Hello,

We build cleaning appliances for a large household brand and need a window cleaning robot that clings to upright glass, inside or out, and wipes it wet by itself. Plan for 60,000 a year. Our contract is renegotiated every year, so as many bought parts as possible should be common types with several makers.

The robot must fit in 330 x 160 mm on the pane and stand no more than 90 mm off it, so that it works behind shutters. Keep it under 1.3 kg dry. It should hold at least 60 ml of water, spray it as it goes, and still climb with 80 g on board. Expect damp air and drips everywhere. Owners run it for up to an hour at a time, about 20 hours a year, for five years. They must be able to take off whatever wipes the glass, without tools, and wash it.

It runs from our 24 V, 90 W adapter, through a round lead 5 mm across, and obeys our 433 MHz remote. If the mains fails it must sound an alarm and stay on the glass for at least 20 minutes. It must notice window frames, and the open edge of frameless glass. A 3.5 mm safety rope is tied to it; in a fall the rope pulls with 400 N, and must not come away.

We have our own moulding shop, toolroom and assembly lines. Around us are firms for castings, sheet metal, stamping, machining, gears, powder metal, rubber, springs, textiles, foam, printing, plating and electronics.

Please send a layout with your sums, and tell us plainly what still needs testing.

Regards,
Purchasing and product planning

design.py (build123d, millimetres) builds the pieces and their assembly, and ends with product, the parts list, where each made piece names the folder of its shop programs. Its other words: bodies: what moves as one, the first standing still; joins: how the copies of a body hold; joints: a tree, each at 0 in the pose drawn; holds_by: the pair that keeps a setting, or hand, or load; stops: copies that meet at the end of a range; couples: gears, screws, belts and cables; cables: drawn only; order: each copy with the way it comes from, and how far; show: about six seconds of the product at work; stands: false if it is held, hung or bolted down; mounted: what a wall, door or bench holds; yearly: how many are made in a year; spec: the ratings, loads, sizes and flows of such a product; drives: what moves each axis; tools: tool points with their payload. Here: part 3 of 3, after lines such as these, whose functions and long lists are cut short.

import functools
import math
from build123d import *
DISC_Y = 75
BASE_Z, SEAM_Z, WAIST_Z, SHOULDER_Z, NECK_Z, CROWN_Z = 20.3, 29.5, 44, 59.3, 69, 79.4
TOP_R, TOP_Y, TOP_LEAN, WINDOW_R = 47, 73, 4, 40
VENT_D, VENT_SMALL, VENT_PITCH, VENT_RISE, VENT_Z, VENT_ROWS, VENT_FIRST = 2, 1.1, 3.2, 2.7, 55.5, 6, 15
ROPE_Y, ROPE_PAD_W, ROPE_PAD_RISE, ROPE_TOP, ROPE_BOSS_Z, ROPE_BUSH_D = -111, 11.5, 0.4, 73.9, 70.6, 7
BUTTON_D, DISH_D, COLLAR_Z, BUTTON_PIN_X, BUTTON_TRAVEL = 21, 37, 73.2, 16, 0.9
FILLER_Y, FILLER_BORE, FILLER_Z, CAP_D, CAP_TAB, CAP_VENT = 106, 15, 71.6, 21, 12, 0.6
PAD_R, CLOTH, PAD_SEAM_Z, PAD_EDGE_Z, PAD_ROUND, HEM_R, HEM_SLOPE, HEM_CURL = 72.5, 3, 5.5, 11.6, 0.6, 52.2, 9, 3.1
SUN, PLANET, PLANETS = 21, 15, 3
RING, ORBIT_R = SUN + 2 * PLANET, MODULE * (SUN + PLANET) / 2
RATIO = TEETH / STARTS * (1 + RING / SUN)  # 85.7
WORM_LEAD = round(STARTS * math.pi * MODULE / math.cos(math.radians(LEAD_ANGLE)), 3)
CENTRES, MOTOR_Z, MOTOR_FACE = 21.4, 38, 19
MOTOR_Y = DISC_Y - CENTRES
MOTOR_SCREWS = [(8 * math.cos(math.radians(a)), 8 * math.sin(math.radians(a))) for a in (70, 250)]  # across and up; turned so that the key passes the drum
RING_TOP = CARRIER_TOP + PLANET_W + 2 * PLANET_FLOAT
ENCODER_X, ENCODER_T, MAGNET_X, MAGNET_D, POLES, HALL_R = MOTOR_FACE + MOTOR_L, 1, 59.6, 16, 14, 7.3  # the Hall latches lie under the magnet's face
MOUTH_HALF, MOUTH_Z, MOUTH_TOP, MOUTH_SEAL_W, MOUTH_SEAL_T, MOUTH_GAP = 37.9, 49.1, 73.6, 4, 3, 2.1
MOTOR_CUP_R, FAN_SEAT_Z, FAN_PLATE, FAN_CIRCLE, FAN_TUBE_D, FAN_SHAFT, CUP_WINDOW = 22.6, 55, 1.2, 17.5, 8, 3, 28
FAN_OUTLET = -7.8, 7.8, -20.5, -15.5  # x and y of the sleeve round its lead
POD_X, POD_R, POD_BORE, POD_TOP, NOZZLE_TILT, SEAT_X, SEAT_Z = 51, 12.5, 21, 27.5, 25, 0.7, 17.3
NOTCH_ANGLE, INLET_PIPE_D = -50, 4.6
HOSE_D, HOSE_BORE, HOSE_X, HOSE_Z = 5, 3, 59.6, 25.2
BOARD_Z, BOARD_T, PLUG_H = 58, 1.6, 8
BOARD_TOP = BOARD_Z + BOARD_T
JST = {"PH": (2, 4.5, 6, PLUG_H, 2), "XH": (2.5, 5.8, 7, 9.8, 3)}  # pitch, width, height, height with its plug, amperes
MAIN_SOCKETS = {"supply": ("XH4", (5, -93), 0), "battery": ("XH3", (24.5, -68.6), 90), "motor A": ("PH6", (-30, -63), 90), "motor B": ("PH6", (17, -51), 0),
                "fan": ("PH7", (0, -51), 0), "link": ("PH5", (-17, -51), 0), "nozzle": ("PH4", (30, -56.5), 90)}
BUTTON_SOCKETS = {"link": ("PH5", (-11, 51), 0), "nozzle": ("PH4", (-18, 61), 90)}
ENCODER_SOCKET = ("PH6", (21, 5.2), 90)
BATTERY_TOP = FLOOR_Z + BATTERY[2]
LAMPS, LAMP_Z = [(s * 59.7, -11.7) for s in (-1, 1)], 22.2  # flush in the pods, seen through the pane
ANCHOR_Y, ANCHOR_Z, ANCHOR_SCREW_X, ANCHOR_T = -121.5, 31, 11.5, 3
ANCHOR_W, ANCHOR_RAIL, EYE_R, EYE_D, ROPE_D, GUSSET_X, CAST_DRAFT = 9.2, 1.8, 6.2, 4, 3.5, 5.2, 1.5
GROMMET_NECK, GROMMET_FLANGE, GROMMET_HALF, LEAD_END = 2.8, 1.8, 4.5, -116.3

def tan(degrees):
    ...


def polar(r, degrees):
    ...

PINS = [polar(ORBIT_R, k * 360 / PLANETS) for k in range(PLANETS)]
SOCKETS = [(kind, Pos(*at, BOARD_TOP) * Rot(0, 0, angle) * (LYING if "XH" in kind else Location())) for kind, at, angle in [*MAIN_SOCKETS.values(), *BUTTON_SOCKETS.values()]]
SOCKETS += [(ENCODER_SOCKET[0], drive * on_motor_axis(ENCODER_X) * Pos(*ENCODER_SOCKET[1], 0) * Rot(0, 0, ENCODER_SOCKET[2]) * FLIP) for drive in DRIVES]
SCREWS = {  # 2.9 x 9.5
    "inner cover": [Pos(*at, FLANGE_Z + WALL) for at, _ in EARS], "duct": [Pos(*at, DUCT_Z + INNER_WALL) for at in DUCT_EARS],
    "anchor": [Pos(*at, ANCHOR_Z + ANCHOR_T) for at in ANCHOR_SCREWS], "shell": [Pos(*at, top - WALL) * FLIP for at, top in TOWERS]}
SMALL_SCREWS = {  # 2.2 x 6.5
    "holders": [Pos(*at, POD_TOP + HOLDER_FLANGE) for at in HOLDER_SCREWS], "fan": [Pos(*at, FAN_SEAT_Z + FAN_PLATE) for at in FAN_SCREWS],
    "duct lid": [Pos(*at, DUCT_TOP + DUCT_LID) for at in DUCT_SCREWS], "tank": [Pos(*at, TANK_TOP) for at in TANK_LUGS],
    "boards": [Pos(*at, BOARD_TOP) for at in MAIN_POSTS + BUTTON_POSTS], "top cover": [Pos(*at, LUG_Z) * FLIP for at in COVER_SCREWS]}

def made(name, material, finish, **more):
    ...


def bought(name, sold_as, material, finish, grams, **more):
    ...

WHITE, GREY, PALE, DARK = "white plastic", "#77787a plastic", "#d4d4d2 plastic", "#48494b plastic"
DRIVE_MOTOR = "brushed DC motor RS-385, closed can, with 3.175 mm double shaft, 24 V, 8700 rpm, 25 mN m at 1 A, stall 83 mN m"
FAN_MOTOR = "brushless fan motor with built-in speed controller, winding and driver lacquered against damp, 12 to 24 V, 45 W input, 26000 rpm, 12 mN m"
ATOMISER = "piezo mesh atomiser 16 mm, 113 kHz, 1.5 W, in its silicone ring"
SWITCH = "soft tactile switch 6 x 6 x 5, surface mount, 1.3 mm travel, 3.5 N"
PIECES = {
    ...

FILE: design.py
    **made("Right nozzle holder", "ABS", PALE), **made("Left nozzle holder", "ABS", PALE),
    **made("Main board", "FR4", "green"), **made("Button board", "FR4", "green"), **made("Encoder board", "FR4", "green"),
    **bought("Drive motor", DRIVE_MOTOR, "steel", "zinc steel", 52, threads=[
        {"male": False, "d": 2.5, "pitch": 0.45, "from": [x, -y, 0], "to": [x, -y, -3.5]} for x, y in MOTOR_SCREWS]),
    **bought("Drive rotor", DRIVE_MOTOR, "steel", "steel", 24),
    **bought("Encoder magnet", f"plastic-bonded ferrite encoder magnet {MAGNET_D} x 3.175 x 2, {POLES} poles on its face", "ferrite", "black", 1.4),
    **bought("Fan stator", FAN_MOTOR, "steel", "zinc steel", 42), **bought("Fan rotor", FAN_MOTOR, "steel", "steel", 20),
    **bought("Atomiser disc", ATOMISER, "stainless steel 316", "stainless steel", 0.8), **bought("Atomiser seal", ATOMISER, "silicone", WHITE, 0.8),
    **bought("Right hose", "silicone hose 5 x 3, 80 long", "silicone", "#9cc4dc plastic", 1.2, tube=HOSE_D),
    **bought("Left hose", "silicone hose 5 x 3, 74 long", "silicone", "#9cc4dc plastic", 1.1, tube=HOSE_D),
    **bought("Mouth seal", f"self-adhesive foam sealing tape {MOUTH_SEAL_W} x {MOUTH_SEAL_T}, 190 long", "foam", "#c4c4c2 foam", 0.3),
    **bought("Battery", "lithium-ion battery pack 14.8 V 800 mAh with protection board and thermistor", "lithium polymer", "#2f86d0 plastic", 80),
    **bought("Supply lead", "rubber supply lead 4 x 0.25 mm2 with locking plug for the 24 V 90 W adapter", "rubber", "black rubber", 0.5),
    **bought("Switch body", SWITCH, "pa6", "black plastic", 0.25), **bought("Switch plunger", SWITCH, "silicone", "grey plastic", 0.03),
    "Warning lamp": {"bought": "LED 3", "finish": "red plastic"}, "Running lamp": {"bought": "LED 3", "finish": "#4f5a54 plastic"},
    # the air round the bearings is damp: they are the stainless kind, greased and sealed on both sides
    **{f"{which} bearing {ring} ring": {"bought": f"BEARING {size}"} for which, size in (("Lower", 6800), ("Upper", 688), ("Worm", 684)) for ring in ("inner", "outer")},
    "Worm clip": {"bought": "DIN6799 3.2"},
    "Screw": {"bought": "TAPPING 2.9x9.5"}, "Small screw": {"bought": "TAPPING 2.2x6.5"}, "Gearbox screw": {"bought": "TAPPING 2.9x16"},
    "Motor screw": {"bought": "ISO4762 M2.5x5"}, "Wheel screw": {"bought": "ISO7045 M4x10"},  # both come with a locking patch on the thread
    **bought("Wheel washer", "large or penny washer ISO7093 M4, 12 x 1, zinc steel", "mild steel", "zinc steel", 0.77),
}
for kind in sorted({kind for kind, _ in SOCKETS}):
    poles, amperes = int(kind[2]), JST[kind[:2]][-1]
    PIECES |= bought(f"Socket {kind}", f"JST {kind[:2]} board socket, {poles} poles, {amperes} A", "PA6", "#efe9d6 plastic", round(0.03 * amperes * poles, 2))
    PIECES |= bought(f"Plug {kind}", f"JST {kind[:2]} crimp plug, {poles} poles, {amperes} A", "PA6", WHITE, round(0.025 * amperes * poles, 2))


def named(piece, *numbers):
    return [f"{piece}-{n}" for n in numbers]


def first(*pieces):
    return [f"{piece}-1" for piece in pieces]


def screws(piece, groups, job):
    """The copies of a screw that do one job."""
    start = sum(len(groups[key]) for key in list(groups)[: list(groups).index(job)])
    return named(piece, *range(start + 1, start + len(groups[job]) + 1))


def connector(half, index):
    kind = SOCKETS[index][0]
    return f"{half} {kind}-{sum(other == kind for other, _ in SOCKETS[: index + 1])}"


def put(copies, way=None, travel=30, **more):
    return {"put": [copies] if isinstance(copies, str) else copies, **({"from": way, "travel": travel} if way else {}), **more}


UP, DOWN = [0, 0, 1], [0, 0, -1]
MAIN, BUTTONS = range(len(MAIN_SOCKETS)), range(len(MAIN_SOCKETS), len(SOCKETS) - 2)
JOINS = [["Light guide-1", "Top cover-1", "glue"], ["Rope bush-1", "Top cover-1", "glue"], ["Impeller-1", "Impeller plate-1", "weld"],
         ["Impeller plate-1", "Impeller hub-1", "overmould"], ["Impeller hub-1", "Fan rotor-1", "press"],
         ["Tank lid-1", "Tank-1", "weld"], ["Filler cap-1", "Tank lid-1", "press"],
         ["Battery pad-1", "Battery-1", "glue"], ["Sensor gasket-1", "Inner cover-1", "glue"], ["Warning lamp-1", "Chassis-1", "glue"], ["Running lamp-1", "Chassis-1", "glue"],
         *([gasket, "Inner cover-1", "glue"] for gasket in named("Chamber gasket", 1, 2)), ["Filler gasket-1", "Tank lid-1", "glue"],
         *([gasket, "Fan duct-1", "glue"] for gasket in ["Duct gasket-1", *named("Mouth seal", 1, 2)]),
         ["Switch body-1", "Button board-1", "solder"], ["Supply lead-1", "Grommet-1", "press"],  # the anchor's rails also squeeze the lead onto its beds, by a fifth
         # the hoses are stretched over barbs, and the plugs hold by their friction lock
         *([f"{side} hose-1", end, "press"] for side in ("Right", "Left") for end in ("Tank-1", f"{side} nozzle holder-1")),
         *([connector("Socket", k), "Main board-1", "solder"] for k in MAIN), *([connector("Socket", k), "Button board-1", "solder"] for k in BUTTONS),
         *([connector("Plug", k), connector("Socket", k), "press"] for k in range(len(SOCKETS)))]
BODIES, GEAR_JOINTS, COUPLES, DRIVE_STEPS, PAD_STEPS = {}, [], [], [], []
for n, name, side in ((1, "A", -1), (2, "B", 1)):
    own = lambda *pieces: [f"{piece}-{n}" for piece in pieces]
    bearing = lambda which: own(f"{which} bearing inner ring", f"{which} bearing outer ring")
    out, index, planets = [side, 0, 0], len(SOCKETS) - 3 + n, named("Planet", *range(PLANETS * (n - 1) + 1, PLANETS * n + 1))
    BODIES[f"disc {name}"] = own("Wheel", "Pad ring", "Pad face", "Pad hem", "Felt seal", "Wheel screw", "Wheel washer", "Output shaft", "Planet carrier",
                                 "Lower bearing inner ring", "Upper bearing inner ring")
    BODIES[f"worm {name}"] = own("Drive rotor", "Worm", "Encoder magnet", "Worm bearing inner ring", "Worm clip")
    BODIES[f"sun {name}"] = own("Worm wheel")
    # sun and planets turn on the disc's shaft and carrier; joint A counts the body's turn on its disc, joint B the disc's on the body
    for k, (planet, (x, y)) in enumerate(zip(planets, PINS), 1):
        BODIES[f"planet {name}{k}"] = [planet]
        GEAR_JOINTS += [{"name": f"planet {name}{k}", "type": "hinge", "on": f"disc {name}", "moves": f"planet {name}{k}", "at": [side * x, side * (DISC_Y + y), RING_TOP], "axis": UP}]
        COUPLES += [{"follows": f"planet {name}{k}", "drive": f"disc {name}", "ratio": -side * RING / PLANET, "between": [planet, f"Gear housing-{n}"]}]
    GEAR_JOINTS += [{"name": f"sun {name}", "type": "hinge", "on": f"disc {name}", "moves": f"sun {name}", "at": [0, side * DISC_Y, MOTOR_Z], "axis": UP},
                    {"name": f"worm {name}", "type": "hinge", "on": "chassis", "moves": f"worm {name}", "at": [0, side * MOTOR_Y, MOTOR_Z], "axis": out}]
    COUPLES += [{"follows": f"sun {name}", "drive": f"planet {name}1", "ratio": -PLANET / SUN, "between": [f"Worm wheel-{n}", planets[0]]},
                {"follows": f"worm {name}", "drive": f"sun {name}", "ratio": -RATIO * SUN / RING, "between": own("Worm", "Worm wheel")}]
    JOINS += [own("Worm", "Drive rotor") + ["press"], own("Encoder magnet", "Drive rotor") + ["press"],
              own("Motor sleeve", "Drive motor") + ["press"], own("Encoder board", "Drive motor") + ["solder"],
              own("Felt seal", "Wheel") + ["glue"], own("Pad ring", "Wheel") + ["snap"], own("Pad hem", "Pad face") + ["sew"],
              own("Pad face", "Pad ring") + ["press"],  # the hem's elastic draws the cloth onto the serrated rim
              *(own(piece, "Output shaft") + ["press"] for piece in ("Wheel", "Planet carrier", "Lower bearing inner ring", "Upper bearing inner ring")),
              [connector("Socket", index), f"Encoder board-{n}", "solder"]]
    DRIVE_STEPS += [
        {"group": f"encoder {name}", "steps": [put(own("Encoder board")), put(connector("Socket", index), [-side, 0, 0], 10), put(connector("Plug", index), [-side, 0, 0], 10)]},
        {"group": f"motor {name}", "steps": [put(own("Drive motor", "Drive rotor")), put(own("Worm"), [-side, 0, 0], 15), put(own("Motor sleeve"), out, 25),
                                             put(f"@encoder {name}", out, 20), put(own("Encoder magnet"), out, 10)]},
        {"group": f"spindle {name}", "steps": [put(own("Output shaft")), put(own("Planet carrier"), DOWN, 25), put(bearing("Lower"), DOWN, 20), put(planets, UP, 10),
                                               put(own("Worm wheel"), UP, 20), put(bearing("Upper"), UP, 10)]},
        {"group": f"drive {name}", "steps": [
            put(own("Gear housing")), put(f"@spindle {name}", UP, 40), put(bearing("Worm"), UP, 15),
            put(f"@motor {name}", out, 40, lead=WORM_LEAD, at=[0, side * MOTOR_Y, MOTOR_Z]), put(own("Worm clip"), UP, 10),
            put(own("Gear lid"), UP, 15),  # the gears are greased first
            put(named("Motor screw", 2 * n - 1, 2 * n), [-side, 0, 0], 8)]},
        put(f"@drive {name}", UP, 40), put(named("Gearbox screw", 3 * n - 2, 3 * n - 1, 3 * n), UP)]
    PAD_STEPS += [
        {"group": f"wheel {name}", "steps": [put(own("Wheel")), put(own("Felt seal"), UP, 15)]}, put(f"@wheel {name}", DOWN),
        put(own("Wheel washer"), DOWN, 15), put(own("Wheel screw"), DOWN, 20),
        # face and hem are sewn together first, and then stretched over the ring
        {"group": f"pad {name}", "steps": [put(own("Pad ring")), put(own("Pad face"), DOWN, 15), put(own("Pad hem"), UP, 15)]}, put(f"@pad {name}", DOWN)]

ORDER = [
    put("Chassis-1"), put(first("Warning lamp", "Running lamp"), UP), *DRIVE_STEPS,
    put(first("Atomiser disc", "Atomiser seal"), UP), put(["Atomiser disc-2", "Atomiser seal-2"], UP),
    put(first("Right nozzle holder", "Left nozzle holder"), UP), put(screws("Small screw", SMALL_SCREWS, "holders"), UP),
    {"group": "inner cover", "steps": [put("Inner cover-1"), put(named("Chamber gasket", 1, 2), DOWN, 10), put("Sensor gasket-1", UP, 10)]},
    put("@inner cover", UP), put(screws("Screw", SCREWS, "inner cover"), UP),
    # the plate is moulded round the hub, not pushed onto it
    {"group": "impeller", "steps": [put("Impeller hub-1"), put("Impeller plate-1", UP, 15), put("Impeller-1", DOWN, 15)]},
    {"group": "fan", "steps": [put("Fan duct-1"), put("Duct gasket-1", DOWN, 10), put(first("Fan stator", "Fan rotor"), UP, 35), put(screws("Small screw", SMALL_SCREWS, "fan"), UP),
                               put("@impeller", DOWN, 15), put("Duct lid-1", UP, 10), put(screws("Small screw", SMALL_SCREWS, "duct lid"), UP),
                               put("Mouth seal-1", [1, 0, 0], 20), put("Mouth seal-2", [-1, 0, 0], 20)]},
    put("@fan", UP), put(screws("Screw", SCREWS, "duct"), UP, 35),
    {"group": "tank", "steps": [put("Tank-1"), put("Tank lid-1", UP, 10), put("Filler gasket-1", UP, 10)]}, put("@tank", UP, 50), put(screws("Small screw", SMALL_SCREWS, "tank"), UP),
    put("Right hose-1", in_place="threaded"), put("Left hose-1", in_place="threaded"),  # bent by hand and pushed onto their barbs
    {"group": "lead", "steps": [put("Supply lead-1"), put("Grommet-1", [0, -1, 0], 10)]}, put("@lead", UP),
    put("Rope anchor-1", UP), put(screws("Screw", SCREWS, "anchor"), UP), put("Battery-1", UP, 40), put("Battery pad-1", UP),
    {"group": "main board", "steps": [put("Main board-1"), put([connector("Socket", k) for k in MAIN], UP, 10)]},
    {"group": "button board", "steps": [put("Button board-1"), put([connector("Socket", k) for k in BUTTONS], UP, 10), put(first("Switch body", "Switch plunger"), UP, 10)]},
    put("@main board", UP), put("@button board", UP), put(screws("Small screw", SMALL_SCREWS, "boards"), UP),
    put(connector("Plug", 0), [0, -1, 0], 7), put(connector("Plug", 1), [1, 0, 0], 7), put([connector("Plug", k) for k in [*MAIN[2:], *BUTTONS]], UP, 15),
    {"group": "hood", "steps": [put("Top cover-1"), put(first("Light guide", "Rope bush"), DOWN, 20), put("Button-1", DOWN, 20), put("Shell-1", DOWN),
                                put(screws("Small screw", SMALL_SCREWS, "top cover"), DOWN, 50)]},
    put("@hood", UP, 60), put(screws("Screw", SCREWS, "shell"), DOWN, 40), *PAD_STEPS, put("Filler cap-1", UP, 15)]

# The tree starts at disc A, which stands still on the glass while the body swings round it.
BODIES = {"disc A": BODIES.pop("disc A"), "chassis": [], **BODIES, "fan": first("Fan rotor", "Impeller", "Impeller plate", "Impeller hub"), "button": first("Button", "Switch plunger")}
placed = lambda steps: [copy for step in steps for copy in (placed(step["steps"]) if "group" in step else step["put"]) if copy[0] != "@"]
BODIES["chassis"] = [copy for copy in placed(ORDER) if not any(copy in body for body in BODIES.values())]


def wire(d, colour, corners, bend=3.1):
    """A wire along straight runs, with bends of so many diameters at the corners."""
    corners = [Vector(corner) for corner in corners]
    ways = [(b - a).normalized() for a, b in zip(corners, corners[1:])]
    stations = [(corners[0], ways[0])]
    for corner, into, out in zip(corners[1:], ways, ways[1:]):
        lead = max(bend * d * tan(into.get_angle(out) / 2), 1.5)
        stations += [(corner - into * lead, into), (corner + out * lead, out)]
    through = [["chassis", [round(v, 2) for v in point], [round(v, 3) for v in way]] for point, way in [*stations, (corners[-1], ways[-1])]]
    return {"d": d, "finish": f"{colour} plastic", "through": through}


def loom(d, colours, *corners):
    """Wires side by side: each corner is a point and the step from one wire to the next."""
    colours = colours.split()
    return [wire(d, colour, [Vector(at) + Vector(step) * (k - (len(colours) - 1) / 2) for at, step in corners]) for k, colour in enumerate(colours)]


def into_plug(socket, height, shift=0):
    """The last two corners of a loom: over a standing plug, and on it."""
    _, (x, y), angle = socket
    (dx, dy), step = polar(shift, angle), (*polar(JST["PH"][0], angle), 0)
    return [((x + dx, y + dy, z), step) for z in (height, BOARD_TOP + PLUG_H)]


def into_lying_plug(socket, foot):
    """The last three corners of a loom that rises from a height in front of a lying plug."""
    (_, at, angle), (pitch, width, _, length, _) = socket, JST["XH"]
    z, step = BOARD_TOP + width / 2, (*polar(pitch, angle), 0)
    return [(Vector(*at, height) + Vector(polar(length + run, angle - 90)), step) for run, height in ((4.5, foot), (4.5, z), (0, z))]


def out_of_encoder(s):
    """The first two corners of a motor's loom; s is -1 for drive A and 1 for B."""
    y, z = s * (MOTOR_Y + ENCODER_SOCKET[1][0]), MOTOR_Z + ENCODER_SOCKET[1][1]
    return [((s * (ENCODER_X - PLUG_H), y, z), (0, 0, 2)), ((s * 43.6, y, z), (s * 0.4, 0, 2))]


def out_of_pod(s):
    """The first two corners of an atomiser's lead, up through the notch of its holder."""
    x, y = polar(9, NOTCH_ANGLE)
    return [((s * (POD_X + x), y, z), (s * 0.8, 0.7, 0)) for z in (23.7, 45)]


# Rails
#   24 V, 3.75 A   adapter, through the supply lead (two cores and two 3 A poles each way) and a 5 A fuse; it feeds VM and VD
#   VM, 2 A        fan and logic: the adapter through a MOSFET, or else the pack through a MOSFET that the controller holds on and a Schottky diode
#   VD, 1.7 A      drives, atomisers and charger: the adapter alone, through a shunt. At 1.7 A its amplifier and a 1.24 V reference turn both bridges' current limits down,
#                  whatever the firmware does, so that stuck pads can't take the fan's share. The controller reads it too, and slows the discs near the limit
#   14.8 V, 1.4 A  backup pack, through a 3 A fuse and 3 A poles. An LT3652HV charges it with 0.3 A to 16.7 V in under four hours, and stops by
#                  itself when it is full or the thermistor is outside 0 to 40 C. On the pack the fan holds 2000 Pa (29 N a disc) with 17 W,
#                  which gives 37 minutes when new and 25 when aged; a long press on the button lets the pack's MOSFET go
#   3.3 V, 0.2 A   TPS5430 from VM: controller, sensors, radio, lamps
# Loads
#   drive motors   VD; 1 A rated, 1.5 A limit; a DRV8870 each; motor looms, poles 1 and 6. The bridges chop, so the rail gives
#                  1 A for the disc that scrubs, 0.4 A for the slow one that swings the body, and 0.7 A for one that is stalled
#   encoders       two Hall latches on each motor, fed from VD; open drains into the controller; motor looms, poles 2 to 5
#   fan            VM, 1.9 A at 3800 Pa, on two poles or more each way; its own driver, with speed command and tacho; fan loom
#   atomisers      VD, 0.13 A; 113 kHz from the crystal, 1.5 W each; a DRV8870 swings one at a time through its choke, and its shunt
#                  finds the resonance; the left one by the link and the button board. There is no pump: a nozzle sprays only
#                  while the gyroscope shows it below the water, and stops when its current shows a dry mesh
#   charger        VD, 0.25 A
#   sensors        vacuum, gyroscope and the remote's 433 MHz receiver, which needs no window, are on the main board
#   button, lamps  link loom, and the nozzle plugs. On a short press the controller stops both bridges; the fan keeps the robot on the glass
#   brakes         none: both pads hold the resting robot, and the bridges short the motors
LOOP_Z, RUN_Z, SIX = 71.7, 73.4, "red blue yellow green white black"  # heights of the loops over plugs and of the runs over the duct
HITCH = [(0, ANCHOR_Y + 4.1 * s, ANCHOR_Z + ANCHOR_T + EYE_R + 4.1 * t) for s, t in ((1, 1), (-1, 1), (-1, -1), (1, -1))]
CABLES = [
    *loom(1.3, "red red black black", ((0, LEAD_END, SEAM_Z), (0.9, 0, 0)), ((0, -111.8, SEAM_Z), (1.3, 0, 0)), ((6, -111.3, 46), (1.6, 0, 0)),
          *into_lying_plug(MAIN_SOCKETS["supply"], 53)),
    *loom(1.3, "red white black", *into_lying_plug(MAIN_SOCKETS["battery"], BATTERY_TOP)),
    *loom(1.3, SIX, *out_of_encoder(-1), ((-39.5, -69.2, 56.4), (0, 1.6, 0.5)), ((-38.5, -63, LOOP_Z), (0, 2, 0)), *into_plug(MAIN_SOCKETS["motor A"], LOOP_Z)),
    *loom(1.3, SIX, *out_of_encoder(1), ((41, 74.4, 57), (1.4, 0, 0.5)), ((20, 43, RUN_Z), (1.8, 0, 0)), *into_plug(MAIN_SOCKETS["motor B"], RUN_Z)),
    *loom(1.3, "black black black yellow blue red red", ((0, FAN_OUTLET[2], RUN_Z), (2, 0, 0)), *into_plug(MAIN_SOCKETS["fan"], RUN_Z)),
    *loom(1.3, "red blue yellow black white", *into_plug(BUTTON_SOCKETS["link"], RUN_Z)[::-1], *into_plug(MAIN_SOCKETS["link"], RUN_Z)),
    *loom(0.9, "red black", *out_of_pod(1), ((45, -24, 46), (1, 0, 0)), ((41, -40.5, 46), (1, 0, 0)), ((41, -40.5, 57), (1, 0, 0)), ((38, -58.5, 62), (0.7, 1.4, 0)),
          ((38, -58.5, LOOP_Z), (0, 2, 0)), *into_plug(MAIN_SOCKETS["nozzle"], LOOP_Z, -2)),
    *loom(0.9, "green black", ((*LAMPS[1], LAMP_Z + 5), (2.5, 0, 0)), ((*LAMPS[1], 42), (1.4, 0, 0)), ((47.5, -24, 43), (1, 0, 0)), ((44, -40.5, 43), (1, 0, 0)),
          ((44, -40.5, 57), (1, 0, 0)), ((40.5, -54.5, 60), (0.7, 1.4, 0)), ((38, -54.5, LOOP_Z), (0, 2, 0)), *into_plug(MAIN_SOCKETS["nozzle"], LOOP_Z, 2)),
    *loom(0.9, "red black", *out_of_pod(-1), ((-48, 14, 45), (-1, 0, 0)), ((-45, 42, 46), (-1, 0, 0)), ((-26, 59, 60), (0, 2, 0)), ((-26, 59, LOOP_Z), (0, 2, 0)),
          *into_plug(BUTTON_SOCKETS["nozzle"], LOOP_Z, -2)),
    *loom(0.9, "red black", ((*LAMPS[0], LAMP_Z + 5), (-2.5, 0, 0)), ((*LAMPS[0], 42), (-1.4, 0, 0)), ((-59, 2, 42), (-1, 0, 0)), ((-50.5, 17, 42), (-1, 0, 0)),
          ((-48, 45, 42), (-1, 0, 0)), ((-26, 63, 58), (0, 2, 0)), ((-26, 63, LOOP_Z), (0, 2, 0)), *into_plug(BUTTON_SOCKETS["nozzle"], LOOP_Z, 2)),
    # the safety rope, from its hitch round the anchor's arch to the bush; the knot and its 5 m outside are left off
    wire(ROPE_D, "white", [*HITCH, (0, ROPE_Y, 58), (0, ROPE_Y, ROPE_TOP)], 1.1)]

product = {
    "name": "Window cleaning robot", "yearly": 60000, "pieces": PIECES, "bodies": BODIES, "joins": JOINS, "cables": CABLES, "order": ORDER,
    "joints": [
        {"name": "disc A", "type": "hinge", "on": "disc A", "moves": "chassis", "at": [0, -DISC_Y, MOTOR_Z], "axis": UP},
        {"name": "disc B", "type": "hinge", "on": "chassis", "moves": "disc B", "at": [0, DISC_Y, MOTOR_Z], "axis": UP},
        *GEAR_JOINTS,
        {"name": "fan", "type": "hinge", "on": "chassis", "moves": "fan", "at": [0, 0, FAN_SEAT_Z], "axis": UP},
        {"name": "button", "type": "slide", "on": "chassis", "moves": "button", "at": [0, TOP_Y, COLLAR_Z], "axis": DOWN, "range": [0, BUTTON_TRAVEL],
         "holds_by": first("Switch plunger", "Switch body")}],  # the switch's rubber dome pushes it back
    "stops": [{"joint": "button", "at": 0, "between": first("Button", "Top cover")}, {"joint": "button", "at": BUTTON_TRAVEL, "between": first("Switch plunger", "Switch body")}],
    "couples": COUPLES,
    # 25 mN m at 1 A (38 at the bridges' 1.5 A limit) x 85.7 x 0.69 for the greased worm x 0.95 for the planets; 70 rpm.
    # The controller sets the vacuum between 2600 and 3800 Pa so that a pad grips with 22 to 24 N: climbing may ask 22, and the drive can't turn a pad that grips harder than 24.
    # At a mean radius of 54 such a pad asks 1.2 to 1.3 N m and the felt 0.11; swinging the body up about the standing disc asks 1.0
    "drives": [*({"joint": f"disc {name}", "by": [f"Drive motor-{n}", f"Drive rotor-{n}"], "rated": 1.4, "peak": 2.1, "speed": 420} for n, name in ((1, "A"), (2, "B"))),
               {"joint": "fan", "by": first("Fan stator", "Fan rotor"), "rated": 0.012, "peak": 0.02, "speed": 156000}],
    "tools": [{"on": "Pad face-2", "at": [0, DISC_Y, 0], "payload_kg": 0.08}],  # the scrubbing pad carries nothing: the 80 g are the water in the tank
    # It also stands on its pads. At work the vacuum holds both on an upright pane, and they take turns to stand still
    "stands": False, "mounted": ["Pad face-1"],
    "show": [{"move": {"button": BUTTON_TRAVEL}, "seconds": 0.3}, {"move": {"button": 0, "fan": 720}, "seconds": 0.5},
             {"move": {"disc A": 40, "disc B": -280, "fan": 2880}, "seconds": 1.4}, {"move": {"disc A": -40, "disc B": 280, "fan": 6480}, "seconds": 2.4},
             {"move": {"disc A": 0, "disc B": 0, "fan": 8640}, "seconds": 1.4}],
    "spec": {"size": [2 * PAD_R, 2 * (DISC_Y + PAD_R), CROWN_Z], "grams": 1154, "volts": 24, "watts": 90,
             "loads": [{"joint": f"disc {name}", "newton_metres": 2.1} for name in "AB"],  # a pad that sticks
             "flows": [{"of": "air", "bar": 0.04, "in": [12, 2.4 - DISC_Y, 8], "out": [MOTOR_CUP_R + 12, 0, VENT_Z + 5], "bore": 3},
                       *({"of": "water", "bar": 0.02, "in": [0, FILLER_Y + 10, 40], "out": [s * POD_X, 0, POD_TOP], "bore": 1.4} for s in (1, -1))]},
}
